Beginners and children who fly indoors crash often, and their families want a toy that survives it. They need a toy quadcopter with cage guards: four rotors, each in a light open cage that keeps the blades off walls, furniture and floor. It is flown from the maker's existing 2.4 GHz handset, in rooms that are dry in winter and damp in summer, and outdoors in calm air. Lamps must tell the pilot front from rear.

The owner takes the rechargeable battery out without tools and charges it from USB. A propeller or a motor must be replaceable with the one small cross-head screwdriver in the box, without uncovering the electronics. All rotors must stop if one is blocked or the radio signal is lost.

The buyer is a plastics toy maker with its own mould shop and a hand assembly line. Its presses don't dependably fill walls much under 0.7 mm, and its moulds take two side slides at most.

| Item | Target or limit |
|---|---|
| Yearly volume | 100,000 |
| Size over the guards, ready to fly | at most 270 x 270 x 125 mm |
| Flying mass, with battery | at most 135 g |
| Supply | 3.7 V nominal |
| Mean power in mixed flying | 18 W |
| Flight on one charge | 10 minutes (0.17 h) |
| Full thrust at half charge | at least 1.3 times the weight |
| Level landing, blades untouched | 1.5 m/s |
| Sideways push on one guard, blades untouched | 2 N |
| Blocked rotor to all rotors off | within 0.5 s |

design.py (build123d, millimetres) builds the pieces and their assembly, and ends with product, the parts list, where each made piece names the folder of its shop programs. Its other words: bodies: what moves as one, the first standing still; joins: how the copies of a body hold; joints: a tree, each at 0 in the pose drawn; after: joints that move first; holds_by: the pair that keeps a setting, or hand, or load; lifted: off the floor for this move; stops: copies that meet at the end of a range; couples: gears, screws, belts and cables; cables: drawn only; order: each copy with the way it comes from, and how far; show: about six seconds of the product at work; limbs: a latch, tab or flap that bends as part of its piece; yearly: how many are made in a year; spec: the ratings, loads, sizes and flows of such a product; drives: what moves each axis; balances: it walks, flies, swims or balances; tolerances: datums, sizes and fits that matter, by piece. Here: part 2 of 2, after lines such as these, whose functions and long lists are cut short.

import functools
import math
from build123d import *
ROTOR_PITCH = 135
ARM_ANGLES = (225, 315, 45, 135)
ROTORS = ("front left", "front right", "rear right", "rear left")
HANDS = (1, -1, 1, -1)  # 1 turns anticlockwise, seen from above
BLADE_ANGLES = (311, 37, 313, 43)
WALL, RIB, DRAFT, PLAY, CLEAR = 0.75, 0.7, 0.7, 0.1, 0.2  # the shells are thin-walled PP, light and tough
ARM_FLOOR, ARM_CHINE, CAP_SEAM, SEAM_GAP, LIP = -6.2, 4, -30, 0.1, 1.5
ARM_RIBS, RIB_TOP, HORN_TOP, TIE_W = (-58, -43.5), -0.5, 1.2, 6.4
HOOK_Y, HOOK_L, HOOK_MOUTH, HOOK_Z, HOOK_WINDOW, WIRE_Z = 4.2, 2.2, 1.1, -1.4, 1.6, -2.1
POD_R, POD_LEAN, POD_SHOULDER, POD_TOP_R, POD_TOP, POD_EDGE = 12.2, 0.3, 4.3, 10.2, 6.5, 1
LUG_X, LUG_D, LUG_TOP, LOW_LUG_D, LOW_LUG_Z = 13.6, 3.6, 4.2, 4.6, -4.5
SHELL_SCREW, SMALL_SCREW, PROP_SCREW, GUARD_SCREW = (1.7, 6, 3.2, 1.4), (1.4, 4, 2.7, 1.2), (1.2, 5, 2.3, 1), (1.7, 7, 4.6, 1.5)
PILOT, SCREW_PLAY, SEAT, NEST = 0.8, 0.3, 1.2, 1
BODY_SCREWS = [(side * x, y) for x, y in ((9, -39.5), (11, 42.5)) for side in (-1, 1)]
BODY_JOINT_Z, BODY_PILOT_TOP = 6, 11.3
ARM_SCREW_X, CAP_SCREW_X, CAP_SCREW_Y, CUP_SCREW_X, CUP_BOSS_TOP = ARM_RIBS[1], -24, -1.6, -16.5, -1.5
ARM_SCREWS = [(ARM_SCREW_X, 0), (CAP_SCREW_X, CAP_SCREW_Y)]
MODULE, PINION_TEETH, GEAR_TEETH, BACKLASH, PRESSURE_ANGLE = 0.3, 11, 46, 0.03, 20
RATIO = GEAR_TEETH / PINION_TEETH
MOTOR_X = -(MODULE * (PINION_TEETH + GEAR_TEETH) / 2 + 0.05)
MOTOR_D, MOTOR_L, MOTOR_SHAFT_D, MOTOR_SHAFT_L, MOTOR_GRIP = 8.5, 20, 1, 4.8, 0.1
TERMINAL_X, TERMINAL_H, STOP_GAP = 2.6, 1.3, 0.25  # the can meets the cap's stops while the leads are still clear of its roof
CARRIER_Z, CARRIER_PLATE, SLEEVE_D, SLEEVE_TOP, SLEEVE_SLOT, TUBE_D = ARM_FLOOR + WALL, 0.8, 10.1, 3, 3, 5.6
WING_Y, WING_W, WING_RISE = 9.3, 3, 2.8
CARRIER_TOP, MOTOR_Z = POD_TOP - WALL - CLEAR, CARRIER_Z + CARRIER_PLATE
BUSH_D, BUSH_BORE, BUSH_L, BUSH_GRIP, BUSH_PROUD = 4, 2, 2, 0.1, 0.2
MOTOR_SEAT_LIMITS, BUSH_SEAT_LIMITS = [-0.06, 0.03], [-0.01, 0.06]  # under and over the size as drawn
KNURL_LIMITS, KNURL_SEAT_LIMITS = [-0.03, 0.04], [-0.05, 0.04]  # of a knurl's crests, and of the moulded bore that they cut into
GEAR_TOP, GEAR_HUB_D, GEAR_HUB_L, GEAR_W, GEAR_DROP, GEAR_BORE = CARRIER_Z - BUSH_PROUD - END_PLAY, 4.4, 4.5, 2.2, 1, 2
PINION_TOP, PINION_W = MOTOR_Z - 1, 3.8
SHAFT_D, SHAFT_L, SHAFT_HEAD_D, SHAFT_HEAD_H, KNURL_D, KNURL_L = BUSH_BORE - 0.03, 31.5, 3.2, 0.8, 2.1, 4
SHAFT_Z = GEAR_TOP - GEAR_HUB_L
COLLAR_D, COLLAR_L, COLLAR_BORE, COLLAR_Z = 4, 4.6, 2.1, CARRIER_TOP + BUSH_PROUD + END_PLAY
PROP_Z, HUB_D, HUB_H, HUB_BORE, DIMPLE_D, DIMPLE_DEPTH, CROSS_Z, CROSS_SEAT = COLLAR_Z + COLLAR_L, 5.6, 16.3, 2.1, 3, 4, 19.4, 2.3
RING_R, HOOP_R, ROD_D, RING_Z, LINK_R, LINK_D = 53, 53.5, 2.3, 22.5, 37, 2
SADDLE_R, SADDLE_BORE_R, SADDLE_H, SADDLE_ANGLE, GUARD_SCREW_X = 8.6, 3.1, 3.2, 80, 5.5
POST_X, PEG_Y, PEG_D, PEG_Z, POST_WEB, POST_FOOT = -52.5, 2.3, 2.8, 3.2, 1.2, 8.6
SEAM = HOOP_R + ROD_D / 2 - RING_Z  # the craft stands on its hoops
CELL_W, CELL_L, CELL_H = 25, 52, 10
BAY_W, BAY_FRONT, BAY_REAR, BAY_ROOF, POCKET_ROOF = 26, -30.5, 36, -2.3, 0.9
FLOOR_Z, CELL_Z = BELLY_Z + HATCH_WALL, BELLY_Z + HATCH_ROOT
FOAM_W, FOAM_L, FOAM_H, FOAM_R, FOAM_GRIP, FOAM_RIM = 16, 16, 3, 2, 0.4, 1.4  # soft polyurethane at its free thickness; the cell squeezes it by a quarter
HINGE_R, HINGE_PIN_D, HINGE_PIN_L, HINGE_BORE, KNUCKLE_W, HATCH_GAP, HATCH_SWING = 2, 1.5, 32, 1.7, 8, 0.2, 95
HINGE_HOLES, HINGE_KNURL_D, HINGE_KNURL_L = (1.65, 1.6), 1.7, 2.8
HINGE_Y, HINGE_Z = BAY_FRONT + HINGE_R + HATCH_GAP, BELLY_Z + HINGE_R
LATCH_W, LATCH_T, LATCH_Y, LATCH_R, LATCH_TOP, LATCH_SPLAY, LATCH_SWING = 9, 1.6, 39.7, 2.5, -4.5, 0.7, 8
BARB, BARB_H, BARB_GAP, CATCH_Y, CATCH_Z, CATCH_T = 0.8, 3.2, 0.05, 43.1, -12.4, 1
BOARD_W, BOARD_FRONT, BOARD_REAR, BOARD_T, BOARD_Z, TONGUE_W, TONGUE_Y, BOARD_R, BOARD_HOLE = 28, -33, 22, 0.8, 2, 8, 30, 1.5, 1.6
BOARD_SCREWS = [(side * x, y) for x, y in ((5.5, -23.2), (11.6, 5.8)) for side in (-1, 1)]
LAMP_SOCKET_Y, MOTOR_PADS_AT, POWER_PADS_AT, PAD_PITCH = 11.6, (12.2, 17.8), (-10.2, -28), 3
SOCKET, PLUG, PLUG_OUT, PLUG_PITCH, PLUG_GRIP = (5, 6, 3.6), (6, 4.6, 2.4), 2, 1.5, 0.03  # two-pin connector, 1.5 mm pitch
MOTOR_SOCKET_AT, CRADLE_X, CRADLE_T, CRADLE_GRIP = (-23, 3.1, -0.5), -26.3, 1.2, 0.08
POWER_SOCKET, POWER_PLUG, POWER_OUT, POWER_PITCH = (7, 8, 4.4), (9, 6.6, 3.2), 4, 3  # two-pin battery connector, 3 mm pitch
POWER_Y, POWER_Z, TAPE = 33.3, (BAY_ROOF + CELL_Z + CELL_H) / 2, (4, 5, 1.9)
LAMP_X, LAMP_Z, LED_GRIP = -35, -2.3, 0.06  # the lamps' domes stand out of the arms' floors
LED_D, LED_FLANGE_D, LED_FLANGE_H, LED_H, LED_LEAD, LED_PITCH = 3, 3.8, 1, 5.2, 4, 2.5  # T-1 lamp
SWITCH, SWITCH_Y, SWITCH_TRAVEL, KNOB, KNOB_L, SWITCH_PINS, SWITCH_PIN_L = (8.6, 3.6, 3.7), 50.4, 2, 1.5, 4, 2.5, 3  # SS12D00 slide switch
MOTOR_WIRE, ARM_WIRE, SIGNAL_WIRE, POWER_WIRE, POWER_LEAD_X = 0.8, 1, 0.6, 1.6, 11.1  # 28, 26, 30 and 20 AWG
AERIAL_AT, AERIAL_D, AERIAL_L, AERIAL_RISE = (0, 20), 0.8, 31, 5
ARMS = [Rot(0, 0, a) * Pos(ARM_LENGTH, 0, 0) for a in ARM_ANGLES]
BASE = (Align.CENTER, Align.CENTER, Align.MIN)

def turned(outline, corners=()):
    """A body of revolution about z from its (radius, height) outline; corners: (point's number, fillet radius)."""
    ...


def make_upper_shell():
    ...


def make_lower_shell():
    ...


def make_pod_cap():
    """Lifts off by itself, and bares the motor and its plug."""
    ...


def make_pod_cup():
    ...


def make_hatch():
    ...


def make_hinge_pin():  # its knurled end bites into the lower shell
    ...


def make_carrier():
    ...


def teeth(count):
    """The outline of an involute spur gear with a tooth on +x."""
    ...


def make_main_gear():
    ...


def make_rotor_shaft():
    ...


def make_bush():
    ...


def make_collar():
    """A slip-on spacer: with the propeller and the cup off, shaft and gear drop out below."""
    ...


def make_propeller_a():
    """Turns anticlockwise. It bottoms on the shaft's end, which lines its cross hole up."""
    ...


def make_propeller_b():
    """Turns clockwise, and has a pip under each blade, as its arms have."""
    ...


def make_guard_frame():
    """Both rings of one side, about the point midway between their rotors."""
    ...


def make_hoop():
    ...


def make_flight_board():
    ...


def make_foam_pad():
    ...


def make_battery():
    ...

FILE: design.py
def make_motor_can():
    r, bore = MOTOR_D / 2, MOTOR_SHAFT_D / 2 + 0.02
    with BuildPart() as part:
        add(turned([(bore, -0.5), (1.3, -0.5), (1.3, 0), (r - 0.3, 0), (r, 0.3), (r, MOTOR_L - 0.3), (r - 0.3, MOTOR_L), (0, MOTOR_L), (0, MOTOR_L - 1), (bore, MOTOR_L - 1)]))
        with Locations((-TERMINAL_X, 0, MOTOR_L)):
            Box(1, 2, TERMINAL_H, align=(Align.MIN, Align.CENTER, Align.MIN))
    return part.part


def make_motor_rotor():
    r = MOTOR_SHAFT_D / 2
    return turned([(0, -MOTOR_SHAFT_L), (r - 0.1, -MOTOR_SHAFT_L), (r, 0.1 - MOTOR_SHAFT_L), (r, MOTOR_L - 1.05), (0, MOTOR_L - 1.05)])


def make_pinion():
    """Comes on the motor's shaft."""
    with BuildPart() as part:
        with BuildSketch():
            add(teeth(PINION_TEETH))
            Circle(MOTOR_SHAFT_D / 2, mode=Mode.SUBTRACT)
        extrude(amount=PINION_W)
    return part.part


def make_led():
    r = LED_D / 2
    with BuildPart() as part:
        add(turned([(0, 0), (LED_FLANGE_D / 2, 0), (LED_FLANGE_D / 2, LED_FLANGE_H), (r, LED_FLANGE_H), (r, LED_H), (0, LED_H)], [(4, r - 0.1)]))
        with Locations(*[(0, side * LED_PITCH / 2, -LED_LEAD) for side in (-1, 1)]):
            Box(0.5, 0.5, LED_LEAD, align=BASE)
    return part.part


def plug_body(plug, out, grip=0):
    """A keyed plug along x, standing out from x = 0; its socket's pocket is smaller by grip."""
    with BuildPart() as part:
        with Locations((out - plug[0] / 2, 0, 0)):
            Box(plug[0], plug[1] - grip, plug[2] - grip)
        if not grip:
            chamfer(part.faces().sort_by(Axis.X)[0].edges(), 0.3)
        with Locations((out - plug[0] / 2, 0, plug[2] / 2)):
            Box(plug[0], 1, 0.55)
    return part.part


def make_socket(socket=SOCKET, plug=PLUG, out=PLUG_OUT):
    with BuildPart() as part:
        Box(*socket, align=(Align.MAX, Align.CENTER, Align.CENTER))
        add(plug_body(plug, out, PLUG_GRIP), mode=Mode.SUBTRACT)
    return part.part


def make_plug():
    return plug_body(PLUG, PLUG_OUT)


def make_battery_socket():
    return make_socket(POWER_SOCKET, POWER_PLUG, POWER_OUT)


def make_battery_plug():
    return plug_body(POWER_PLUG, POWER_OUT)


def make_switch_body():
    with BuildPart() as part:
        Box(*SWITCH)
        with Locations((0, -SWITCH[1] / 2, 0)), GridLocations(SWITCH_PINS, 1, 3, 1):
            Box(0.5, SWITCH_PIN_L, 0.3, align=(Align.CENTER, Align.MAX, Align.CENTER))
        Box(2 * KNOB + SWITCH_TRAVEL + 0.1, 1.6, 2.6, mode=Mode.SUBTRACT)
        Box(KNOB + SWITCH_TRAVEL + 0.2, SWITCH[1], KNOB + 0.1, align=(Align.CENTER, Align.MIN, Align.CENTER), mode=Mode.SUBTRACT)
    return part.part


def make_switch_slider():
    with BuildPart() as part:
        Box(2 * KNOB, 1.55, 2.55)
        Box(KNOB, SWITCH[1] / 2 + KNOB_L, KNOB, align=(Align.CENTER, Align.MIN, Align.CENTER))
    return part.part


def make_aerial():
    with BuildPart() as part:
        with BuildLine():
            FilletPolyline((0, 0, 0), (0, 0, AERIAL_RISE), (0, AERIAL_L - AERIAL_RISE, AERIAL_RISE), radius=3 * AERIAL_D)
        with BuildSketch():
            Circle(AERIAL_D / 2)
        sweep()
    return part.part


def make_screw(size):
    d, length, head, high = size
    r, dome = d / 2, min(head / 2, d * 0.95)
    brim = [(head / 2, 0), (head / 2, 0.4), (dome, 0.4)] if head / 2 > dome + 0.2 else [(head / 2, 0)]
    outline = [(0, -length), (0.1 * d, -length), (r, 0.8 * d - length), (r, 0), *brim, (brim[-1][0], 0.55 * high), (0.68 * dome, high), (0, high)]
    with BuildPart() as part:
        add(turned(outline))
        with Locations((0, 0, high)), PolarLocations(0, 2, angular_range=180):  # cross recess
            Box(1.1 * dome, 0.22 * d, 1.1 * high, mode=Mode.SUBTRACT)
    return part.part


# ---------------------------------------------------------------- places

CRAFT = Pos(0, 0, SEAM)
PODS = [CRAFT * arm for arm in ARMS]
SPINS = [pod * Rot(0, 0, blade - arm) for pod, blade, arm in zip(PODS, BLADE_ANGLES, ARM_ANGLES)]
UP = Rot(180, 0, 0)  # a screw driven from below
CORNERS = [(math.copysign(1, math.cos(math.radians(a))), math.copysign(1, math.sin(math.radians(a)))) for a in ARM_ANGLES]
SOCKET_Z = BOARD_Z + BOARD_T + SOCKET[2] / 2
SOCKETS = [CRAFT * Pos(sx * BOARD_W / 2, sy * LAMP_SOCKET_Y, SOCKET_Z) * Rot(0, 0, 90 - 90 * sx) for sx, sy in CORNERS]
SOCKETS.append(CRAFT * Pos(0, TONGUE_Y, SOCKET_Z) * Rot(0, 0, 90))
MOTOR_SOCKETS = [pod * Pos(MOTOR_SOCKET_AT) * Rot(90, 0, 0) for pod in PODS]
POWER = CRAFT * Pos((POWER_SOCKET[0] - POWER_OUT) / 2, POWER_Y, POWER_Z) * Rot(90, 0, 0)
HINGE = CRAFT * Pos(0, HINGE_Y, HINGE_Z)
LAMPS = [pod * Pos(LAMP_X, 0, LAMP_Z) * UP for pod in PODS]

if __name__ == "__main__":
    pod_cap, pod_cup, carrier, led = make_pod_cap(), make_pod_cup(), make_carrier(), make_led()
    main_gear, pinion, shaft, bush, collar = make_main_gear(), make_pinion(), make_rotor_shaft(), make_bush(), make_collar()
    propeller_a, propeller_b, guard_frame, hoop = make_propeller_a(), make_propeller_b(), make_guard_frame(), make_hoop()
    motor_can, motor_rotor, socket, plug = make_motor_can(), make_motor_rotor(), make_socket(), make_plug()
    shell_screw, small_screw, prop_screw, guard_screw = map(make_screw, (SHELL_SCREW, SMALL_SCREW, PROP_SCREW, GUARD_SCREW))
    assembly = Compound(children=[
        CRAFT * make_lower_shell(),  # Lower shell-1
        CRAFT * make_upper_shell(),  # Upper shell-1
        *[pod * pod_cap for pod in PODS],  # Pod cap
        *[pod * Pos(0, 0, ARM_FLOOR) * pod_cup for pod in PODS],  # Pod cup
        *[pod * Pos(0, 0, CARRIER_Z) * carrier for pod in PODS],  # Carrier
        *[pod * Pos(0, 0, z) * bush for z in (CARRIER_Z - BUSH_PROUD, CARRIER_TOP + BUSH_PROUD - BUSH_L) for pod in PODS],  # Bush
        *[pod * Pos(MOTOR_X, 0, MOTOR_Z) * motor_can for pod in PODS],  # Motor can
        *[pod * Pos(MOTOR_X, 0, MOTOR_Z) * motor_rotor for pod in PODS],  # Motor rotor
        *[pod * Pos(MOTOR_X, 0, PINION_TOP - PINION_W) * pinion for pod in PODS],  # Pinion
        *[pod * Pos(0, 0, SHAFT_Z) * main_gear for pod in PODS],  # Main gear
        *[spin * Pos(0, 0, SHAFT_Z) * shaft for spin in SPINS],  # Rotor shaft
        *[pod * Pos(0, 0, COLLAR_Z) * collar for pod in PODS],  # Collar
        *[spin * Pos(0, 0, PROP_Z) * propeller_a for spin in SPINS[0::2]],  # Propeller A
        *[spin * Pos(0, 0, PROP_Z) * propeller_b for spin in SPINS[1::2]],  # Propeller B
        *[CRAFT * Rot(0, 0, turn) * Pos(ROTOR_PITCH / 2, 0, 0) * guard_frame for turn in (180, 0)],  # Guard frame
        *[pod * Pos(0, 0, RING_Z) * Rot(0, 90, 0) * Rot(0, 0, 90) * hoop for pod in PODS],  # Hoop
        HINGE * make_hatch(),  # Hatch-1
        HINGE * Pos(-HINGE_PIN_L / 2, 0, 0) * Rot(0, 90, 0) * make_hinge_pin(),  # Hinge pin-1
        CRAFT * Pos(0, 0, BAY_ROOF - FOAM_H) * make_foam_pad(),  # Foam pad-1
        CRAFT * Pos(0, 0, CELL_Z) * make_battery(),  # Battery-1
        CRAFT * Pos(0, 0, BOARD_Z) * make_flight_board(),  # Flight board-1
        CRAFT * Pos(*AERIAL_AT, BOARD_Z + BOARD_T) * make_aerial(),  # Aerial-1
        *[place * socket for place in SOCKETS],  # Socket
        *[place * plug for place in SOCKETS],  # Plug
        *[place * socket for place in MOTOR_SOCKETS],  # Motor socket
        *[place * plug for place in MOTOR_SOCKETS],  # Motor plug
        POWER * make_battery_socket(),  # Battery socket-1
        POWER * make_battery_plug(),  # Battery plug-1
        CRAFT * Pos(0, SWITCH_Y, 0) * make_switch_body(),  # Switch body-1
        CRAFT * Pos(SWITCH_TRAVEL / 2, SWITCH_Y, 0) * make_switch_slider(),  # Switch slider-1
        *[place * led for place in LAMPS[:2]],  # Blue LED
        *[place * led for place in LAMPS[2:]],  # Red LED
        *[CRAFT * Pos(x, y, BODY_JOINT_Z - SEAT) * UP * shell_screw for x, y in BODY_SCREWS],  # Shell screw
        *[pod * Pos(x, y, -SEAT) * UP * shell_screw for x, y in ARM_SCREWS for pod in PODS],  # Shell screw
        *[CRAFT * Pos(x, y, BOARD_Z + BOARD_T) * small_screw for x, y in BOARD_SCREWS],  # Small screw
        *[pod * Pos(x, 0, z) * UP * small_screw for x, z in ((LUG_X, -SEAT), (CUP_SCREW_X, ARM_FLOOR - SEAT)) for pod in PODS],  # Small screw
        *[pod * Pos(POST_X, PEG_Y, PEG_Z - WALL) * UP * small_screw for pod in PODS],  # Small screw
        *[pod * Pos(0, y, CARRIER_Z + WING_RISE + CARRIER_PLATE) * small_screw for pod in PODS for y in (-WING_Y, WING_Y)],  # Small screw
        *[pod * Pos(GUARD_SCREW_X, 0, POD_TOP + SADDLE_H) * guard_screw for pod in PODS],  # Guard screw
        *[spin * Pos(0, CROSS_SEAT, CROSS_Z) * Rot(-90, 0, 0) * prop_screw for spin in SPINS],  # Propeller screw
    ])


# ---------------------------------------------------------------- the product

def spot(place, x=0, y=0, z=0):
    return [round(v, 3) for v in (place * Pos(x, y, z)).position]


def way(place, x, y, z):
    return [round(a - b, 3) for a, b in zip(spot(place, x, y, z), spot(place))]


def lead(d, colour, *stations):
    """A wire through stations (place, point, direction)."""
    return {"d": d, "finish": f"{colour} plastic", "through": [["frame", spot(place, *point), way(place, *heading)] for place, point, heading in stations]}


def arm_leads(k):
    """Of one arm: the motor's own two leads to its plug, two from its socket to the board, and two for the lamp."""
    pod, socket, (sx, sy), inward, down = PODS[k], MOTOR_SOCKETS[k], CORNERS[k], (-1, 0, 0), (0, 0, -1)
    top, gap = MOTOR_Z + MOTOR_L + TERMINAL_H - MOTOR_WIRE / 2, MOTOR_X - TERMINAL_X - 3 * MOTOR_WIRE
    hooks = lambda side, pole: [(pod, (x, side * (HOOK_Y + HOOK_L / 2 + pole * HOOK_L / 4.2), WIRE_Z), inward) for x in ARM_RIBS[::-1]]
    wires = []
    for pole, colour in zip((1, -1), ("white", "black") if HANDS[k] > 0 else ("red", "blue")):
        y, contact = -pole * (MOTOR_WIRE + PLAY) / 2, pole * PLUG_PITCH / 2
        wires.append(lead(MOTOR_WIRE, colour, (pod, (MOTOR_X - TERMINAL_X, y, top), inward), (pod, (gap, y, top - 3 * MOTOR_WIRE), down), (pod, (gap, y, CARRIER_TOP), down),
                          (socket, (PLUG_OUT, contact, 0), inward)))
        x, y, bend = sx * MOTOR_PADS_AT[0], sy * (MOTOR_PADS_AT[1] - pole * PAD_PITCH / 2), 3 * ARM_WIRE
        wires.append(lead(ARM_WIRE, colour, (socket, (-SOCKET[0], contact, 0), inward), *hooks(1, -pole * HANDS[k]),
                          (CRAFT, (x + sx * bend, y, BOARD_Z - bend), (-sx, 0, 0)), (CRAFT, (x, y, BOARD_Z), (0, 0, 1))))
    for pole, colour in zip((1, -1), ("red", "black")):
        wires.append(lead(SIGNAL_WIRE, colour, (pod, (LAMP_X - 0.25, pole * LED_PITCH / 2, LAMP_Z + LED_LEAD - 0.4), inward),
                          *hooks(-1, -pole), (SOCKETS[k], (PLUG_OUT, pole * PLUG_PITCH / 2, 0), inward)))
    return wires


def battery_leads(pole, colour):
    """From the board and from the cell, 65 mm each, along the top of the cell to the connector, which lifts out on them to be pulled apart between the fingers."""
    x, aft, contact = POWER_LEAD_X - pole * (POWER_WIRE + PLAY) / 2, (0, 1, 0), pole * POWER_PITCH / 2
    drop, turn = BOARD_Z - POWER_Z, POWER_Y - x + (POWER_SOCKET[0] + POWER_OUT) / 2
    return [lead(POWER_WIRE, colour, (CRAFT, (POWER_PADS_AT[0] + pole * PAD_PITCH / 2, POWER_PADS_AT[1], BOARD_Z), (0, 0, -1)), (CRAFT, (-x, POWER_PADS_AT[1] + drop, POWER_Z), aft),
                 (CRAFT, (-x, turn, POWER_Z), aft), (POWER, (-POWER_SOCKET[0], contact, 0), (1, 0, 0))),
            lead(POWER_WIRE, colour, (CRAFT, (x, TAPE[1] - CELL_L / 2, POWER_Z), aft), (CRAFT, (x, turn, POWER_Z), aft), (POWER, (POWER_OUT, contact, 0), (-1, 0, 0)))]


def copies(piece, first=1, last=4):
    return [f"{piece}-{n}" for n in range(first, last + 1)]


def put(pieces, heading, travel):
    return {"put": pieces, "from": heading, "travel": travel}


def drive_steps(n):
    return [
        {"group": f"shaft {n}", "steps": [{"put": [f"Rotor shaft-{n}"]}, put([f"Main gear-{n}"], ABOVE, 32)]},
        {"group": f"drive {n}", "steps": [{"put": [f"Carrier-{n}"]}, put([f"Bush-{n}"], BELOW, 5), put([f"Bush-{n + 4}"], ABOVE, 5), put([f"@shaft {n}"], BELOW, 30),
                                          put([f"Collar-{n}"], ABOVE, 16), put([f"Motor can-{n}", f"Motor rotor-{n}", f"Pinion-{n}"], ABOVE, 16)]},
        put([f"@drive {n}"], ABOVE, 20),
        put(copies("Small screw", 15 + 2 * n, 16 + 2 * n), ABOVE, 10)]


def connector_steps(socket, plug, place, heading):
    """A connector on leads is pushed together in the open, and then stowed."""
    return [{"group": plug, "steps": [{"put": [socket]}, put([plug], way(place, 1, 0, 0), 6)]}, put([f"@{plug}"], heading, 20)]


def made(folder, material, finish, **more):
    return {"folder": folder, "material": material, "finish": finish, **more}


def tapping(size):
    return {"bought": f"TAPPING {size[0]}x{size[1]}"}


ABOVE, BELOW, FOUR = [0, 0, 1], [0, 0, -1], range(1, 5)
LEDS = [*copies("Blue LED", 1, 2), *copies("Red LED", 1, 2)]
RED, WHITE = "#e0140f plastic", "white plastic"
MOTOR = "coreless brushed DC motor 8520, 3.7 V, 60000 rpm, 0.36 ohm, 2 A at 1 mN m, sold with its standard unshifted pinion of 11 teeth, module 0.3"
CONNECTOR, MOTOR_CONNECTOR = (f"keyed 2-pin wire-to-{kind} connector, 1.5 mm pitch, 3 A" for kind in ("board", "wire"))
POWER_CONNECTOR = "keyed 2-pin wire-to-wire battery connector, 3 mm pitch, 15 A"
SLIDE_SWITCH = "slide switch SS12D00, 0.5 A"
LATCH_BOX = [[-LATCH_W, LATCH_Y - HINGE_Y, -HINGE_R - 1], [LATCH_W, CATCH_Y + 2 * BARB - HINGE_Y, LATCH_TOP - HINGE_Z]]

product = {
    "name": "Toy quadcopter with cage guards",
    "yearly": 100000,
    "pieces": {
        "Lower shell": made("lower_shell", "PP", WHITE),
        "Upper shell": made("upper_shell", "PP", RED),
        "Pod cap": made("pod_cap", "PP", RED),
        "Pod cup": made("pod_cup", "PP", WHITE),
        "Hatch": made("hatch", "ABS", WHITE),
        "Hinge pin": made("hinge_pin", "stainless steel 420", "stainless steel"),
        "Carrier": made("carrier", "acetal (POM)", "black plastic"),  # it hardly swells, so that the motor stays tight and in mesh
        "Main gear": made("main_gear", "acetal (POM)", WHITE),
        "Rotor shaft": made("rotor_shaft", "stainless steel 304", "stainless steel"),
        "Collar": made("collar", "aluminium 6061-T4", "aluminium"),
        "Propeller A": made("propeller_a", "PP", WHITE),
        "Propeller B": made("propeller_b", "PP", WHITE),
        "Guard frame": made("guard_frame", "PP", WHITE),
        "Hoop": made("hoop", "PP", WHITE),
        "Foam pad": made("foam_pad", "foam", "black foam"),
        "Flight board": made("flight_board", "FR4", "green"),
        "Bush": {"bought": "self-lubricating plain bush 2 x 4 x 2, sintered bronze, sized and vacuum-impregnated with oil", "finish": "bronze", "material": "sintered bronze", "grams": 0.12},
        "Motor can": {"bought": MOTOR, "finish": "nickel", "material": "steel", "grams": 4.65},
        "Motor rotor": {"bought": MOTOR, "finish": "stainless steel", "material": "steel", "grams": 0.15},  # the shaft alone; the coil's mass is counted with the can
        "Pinion": {"bought": MOTOR, "finish": WHITE, "material": "PA6", "grams": 0.03},
        "Battery": {"bought": "lithium polymer battery 102550, 3.7 V 1200 mAh 20C, two leads, with a 15 A protection board that reads its own thermistor", "finish": "aluminium", "grams": 26},
        "Socket": {"bought": f"socket of a {CONNECTOR}", "finish": WHITE, "material": "PA6", "grams": 0.09},
        "Plug": {"bought": f"plug of a {CONNECTOR}", "finish": WHITE, "material": "PA6", "grams": 0.07},
        "Motor socket": {"bought": f"socket of a {MOTOR_CONNECTOR}", "finish": WHITE, "material": "PA6", "grams": 0.09},
        "Motor plug": {"bought": f"plug of a {MOTOR_CONNECTOR}", "finish": WHITE, "material": "PA6", "grams": 0.07},
        "Battery socket": {"bought": f"socket of a {POWER_CONNECTOR}", "finish": WHITE, "material": "PA6", "grams": 0.4},
        "Battery plug": {"bought": f"plug of a {POWER_CONNECTOR}", "finish": WHITE, "material": "PA6", "grams": 0.4},
        "Switch body": {"bought": SLIDE_SWITCH, "finish": "nickel", "material": "steel", "grams": 0.25},
        "Switch slider": {"bought": SLIDE_SWITCH, "finish": "black plastic", "material": "PA6", "grams": 0.05},
        "Blue LED": {"bought": "LED 3 mm blue, 3 V 10 mA", "finish": "blue plastic", "material": "PC", "grams": 0.12},
        "Red LED": {"bought": "LED 3 mm red, 2 V 10 mA", "finish": "red plastic", "material": "PC", "grams": 0.12},
        "Aerial": {"bought": "insulated copper wire 0.8 x 31, quarter-wave aerial for 2.4 GHz", "finish": "grey plastic", "material": "copper", "grams": 0.05},
        "Shell screw": tapping(SHELL_SCREW),
        "Small screw": tapping(SMALL_SCREW),
        "Propeller screw": tapping(PROP_SCREW),
        "Guard screw": {"bought": "washer-head tapping screw PWA 1.7x7", "finish": "nickel", "material": "steel", "grams": 0.2,
                        "threads": [{"male": True, "d": GUARD_SCREW[0], "pitch": -0.75, "from": [0, 0, 0], "to": [0, 0, -GUARD_SCREW[1]]}]},
    },
    "bodies": {
        "frame": ["Lower shell-1"],
        **{f"rotor {name}": [f"Rotor shaft-{n}", f"Main gear-{n}", f"Collar-{n}", f"Propeller {'BA'[n % 2]}-{(n + 1) // 2}", f"Propeller screw-{n}"] for n, name in zip(FOUR, ROTORS)},
        **{f"motor {name}": [f"Motor rotor-{n}", f"Pinion-{n}"] for n, name in zip(FOUR, ROTORS)},
        "hatch": ["Hatch-1"],
        "switch": ["Switch slider-1"],
    },
    "joins": [
        # Main gears and hinge pin sit on straight knurls, whose crests cut into the plastic; each is drawn at its crests' diameter
        *[[f"{a}-{n}", f"{b}-{n}", "press"] for n in FOUR for a, b in (("Main gear", "Rotor shaft"), ("Motor can", "Carrier"), ("Motor plug", "Motor socket"))],
        *[[f"Bush-{n + more}", f"Carrier-{n}", "press"] for n in FOUR for more in (0, 4)],
        *[[f"Hoop-{n}", f"Guard frame-{1 if n in (1, 4) else 2}", "snap"] for n in FOUR],
        *[[piece, "Flight board-1", "solder"] for piece in (*copies("Socket", 1, 5), "Aerial-1")],
        *[[piece, "Lower shell-1", "press"] for piece in LEDS],
        *[[f"Plug-{n}", f"Socket-{n}", "press"] for n in range(1, 6)],
        ["Battery plug-1", "Battery socket-1", "press"],
        ["Hinge pin-1", "Lower shell-1", "press"],
        ["Foam pad-1", "Lower shell-1", "press"],
    ],
    "joints": [
        *[{"name": f"rotor {name}", "type": "hinge", "on": "frame", "moves": f"rotor {name}", "at": spot(pod), "axis": ABOVE} for name, pod in zip(ROTORS, PODS)],
        *[{"name": f"motor {name}", "type": "hinge", "on": "frame", "moves": f"motor {name}", "at": spot(pod, MOTOR_X), "axis": ABOVE} for name, pod in zip(ROTORS, PODS)],
        {"name": "hatch", "type": "hinge", "on": "frame", "moves": "hatch", "at": spot(HINGE), "axis": [-1, 0, 0], "range": [0, HATCH_SWING],
         "after": {"latch": LATCH_SWING}, "holds_by": ["latch", "Lower shell-1"], "lifted": True},  # opened with the craft in the hand
        {"name": "switch", "type": "slide", "on": "frame", "moves": "switch", "at": spot(CRAFT, SWITCH_TRAVEL / 2, SWITCH_Y), "axis": [-1, 0, 0], "range": [0, SWITCH_TRAVEL],
         "holds_by": ["Switch slider-1", "Switch body-1"]},  # on at 0, off at the other end; it has a detent of its own
    ],
    "limbs": [{"name": "latch", "of": "Hatch-1", "box": LATCH_BOX, "at": spot(CRAFT, 0, LATCH_Y + LATCH_R - LATCH_T / 2, LATCH_TOP), "axis": [-1, 0, 0], "range": [0, LATCH_SWING]}],
    # Shut, the hatch meets the cell; a thumb lifts both 0.4 further into the foam, as far as the bay's wall, and the barb drops in
    "stops": [*[{"joint": "hatch", "at": at, "between": ["Hatch-1", other]} for at, other in ((0, "Battery-1"), (HATCH_SWING, "Lower shell-1"))],
              *[{"joint": "switch", "at": at, "between": ["Switch slider-1", "Switch body-1"]} for at in (0, SWITCH_TRAVEL)]],
    "couples": [{"follows": f"motor {name}", "drive": f"rotor {name}", "ratio": -RATIO, "between": [f"Pinion-{n}", f"Main gear-{n}"]} for n, name in zip(FOUR, ROTORS)],
    # The half-charged cell gives 3.85 V, behind 55 milliohm of cell, protection, connector and fuse, and 70 more in each motor's leads, plug, MOSFET and shunt.
    # At 2.2 A, through 46:11 at 88%, a rotor then takes 4.2 mN m at 9,450 rpm and lifts 0.45 N: in all 1.52 times the weight (1.74 fully charged, 1.43 at 3.7 V), less 5% for the wash on the arms.
    # It hovers at 7,700 rpm, 2.7 mN m and 1.5 A; each motor then loses 1.3 W, which the air drawn in at the tower's top and out under the arm carries off.
    # The peak is the controller's limit of 3 A a motor; a rotor that stays on it for 0.3 s stops all four.
    "drives": [{"joint": f"rotor {name}", "by": [f"Motor can-{n}", f"Motor rotor-{n}"], "rated": 0.004, "peak": 0.006, "speed": 60000, "brake": False} for n, name in zip(FOUR, ROTORS)],
    "balances": True,
    "tolerances": {"Carrier": {"features": [
        {"at": [MOTOR_X, 0, 2 * CARRIER_PLATE], "d": MOTOR_D - MOTOR_GRIP, "size": MOTOR_SEAT_LIMITS},
        *[{"at": [0, 0, z], "d": BUSH_D - BUSH_GRIP, "size": BUSH_SEAT_LIMITS} for z in (BUSH_L / 2, CARRIER_TOP - CARRIER_Z - BUSH_L / 2)]]},
        "Rotor shaft": {"features": [{"at": [0, 0, KNURL_L / 2], "d": KNURL_D, "size": KNURL_LIMITS}]},
        "Main gear": {"features": [{"at": [0, 0, GEAR_HUB_L / 2], "d": GEAR_BORE, "size": KNURL_SEAT_LIMITS}]},
        "Hinge pin": {"features": [{"at": [0, 0, HINGE_PIN_L - HINGE_KNURL_L / 2], "d": HINGE_KNURL_D, "size": KNURL_LIMITS}]},
        "Lower shell": {"features": [{"at": [(HINGE_PIN_L - HINGE_KNURL_L) / 2, HINGE_Y, HINGE_Z], "d": HINGE_HOLES[1], "size": KNURL_SEAT_LIMITS}]}},
    # Rails: BAT, 3.7 V from the protected cell through the 15 A connector, its leads in J1 and the 15 A fuse F1: 4 A in a hover, 8.8 A at full thrust, 12 A with all four motors at their limit.
    #        VM, 3.7 V 12 A from BAT through the high-side MOSFET Q5, which the slide switch on J10 turns on through Q7: off, it cuts motors and lamps.
    #        +3V0, 3 V 40 mA from BAT through that switch and the regulator U4, for the controller U1, the inertial sensor U2 and the radio U3.
    # Motors 1 to 4 (3 A at most): MOSFETs Q1 to Q4, 3 A diodes D1 to D4, shunts R17 to R20 that U1 reads; two leads from J2 to J5 through each arm to a 3 A socket under the pod cap.
    # Lamps 1 to 4 (10 mA each): MOSFET Q6 and resistors R5 to R8, sockets J6 to J9, two leads through each arm.
    # U1's watchdog has its own clock and resets U1 if the program hangs for 0.1 s; resistors at the gates of Q1 to Q4 then hold the motors off.
    # The inertial sensor and the radio are on the board, the aerial in J11. There are no brakes, encoders or fans.
    # The leads are crimped in their plugs and soldered to the board, the lamps and the switch; crimps and solder aren't drawn
    "cables": [
        *[wire for k in range(4) for wire in arm_leads(k)],
        *[lead(SIGNAL_WIRE, "yellow", (CRAFT, (n * SWITCH_PINS, SWITCH_Y - SWITCH[1] / 2 - SWITCH_PIN_L, 0), (0, -1, 0)), (SOCKETS[4], (PLUG_OUT, (0.5 - n) * PLUG_PITCH, 0), (-1, 0, 0))) for n in (0, 1)],
        *battery_leads(1, "red"), *battery_leads(-1, "black"),
    ],
    "order": [
        {"put": ["Lower shell-1"]},
        put(["Switch body-1", "Switch slider-1"], ABOVE, 10),
        put(LEDS, ABOVE, 10),
        *[step for n in FOUR for step in drive_steps(n)],
        {"group": "board", "steps": [{"put": ["Flight board-1"]}, put(copies("Socket", 1, 5), ABOVE, 5), put(["Aerial-1"], ABOVE, 5)]},
        put(["@board"], ABOVE, 15),
        put(copies("Small screw"), ABOVE, 8),
        *[put([f"Plug-{n + 1}"], way(place, 1, 0, 0), 5) for n, place in enumerate(SOCKETS)],
        *[step for n, place in zip(FOUR, MOTOR_SOCKETS) for step in connector_steps(f"Motor socket-{n}", f"Motor plug-{n}", place, ABOVE)],
        put(["Upper shell-1"], ABOVE, 25),
        put(copies("Shell screw", 1, 8), BELOW, 30),
        put(copies("Pod cap"), ABOVE, 26),
        put([*copies("Shell screw", 9, 12), *copies("Small screw", 5, 8)], BELOW, 14),
        put(copies("Pod cup"), BELOW, 8),
        put(copies("Small screw", 9, 12), BELOW, 10),
        put(["Foam pad-1"], BELOW, 16),
        *connector_steps("Battery socket-1", "Battery plug-1", POWER, BELOW),
        put(["Battery-1"], BELOW, 16),
        put(["Hatch-1"], BELOW, 16),
        put(["Hinge pin-1"], [1, 0, 0], 36),
        put(copies("Guard frame", 1, 2), ABOVE, 22),
        put(copies("Guard screw"), ABOVE, 18),
        put(copies("Small screw", 13, 16), BELOW, 16),
        put([*copies("Propeller A", 1, 2), *copies("Propeller B", 1, 2)], ABOVE, 16),
        *[put([f"Propeller screw-{n}"], way(spin, 0, 1, 0), 6) for n, spin in zip(FOUR, SPINS)],
        *[put([f"Hoop-{n}"], way(pod, 1, 0, 0), 60) for n, pod in zip(FOUR, PODS)],
    ],
    "show": [{"light": True, "seconds": 0.5},
             *[{"move": {f"rotor {name}": hand * 360 * turn for name, hand, turn in zip(ROTORS, HANDS, turns)}, "seconds": seconds, "steady": True}
               for turns, seconds in (((1, 1, 1, 1), 1.2), ((4, 4, 4, 4), 1.5), ((8, 6, 8, 6), 1.5), ((10, 8, 12, 10), 1.5))]],
    "spec": {"size": [ROTOR_PITCH + 2 * RING_R + ROD_D, ROTOR_PITCH + 2 * RING_R + ROD_D, 2 * HOOP_R + ROD_D],
             "grams": 105,
             "volts": 3.7, "watts": 18, "run_hours": 0.17},
}
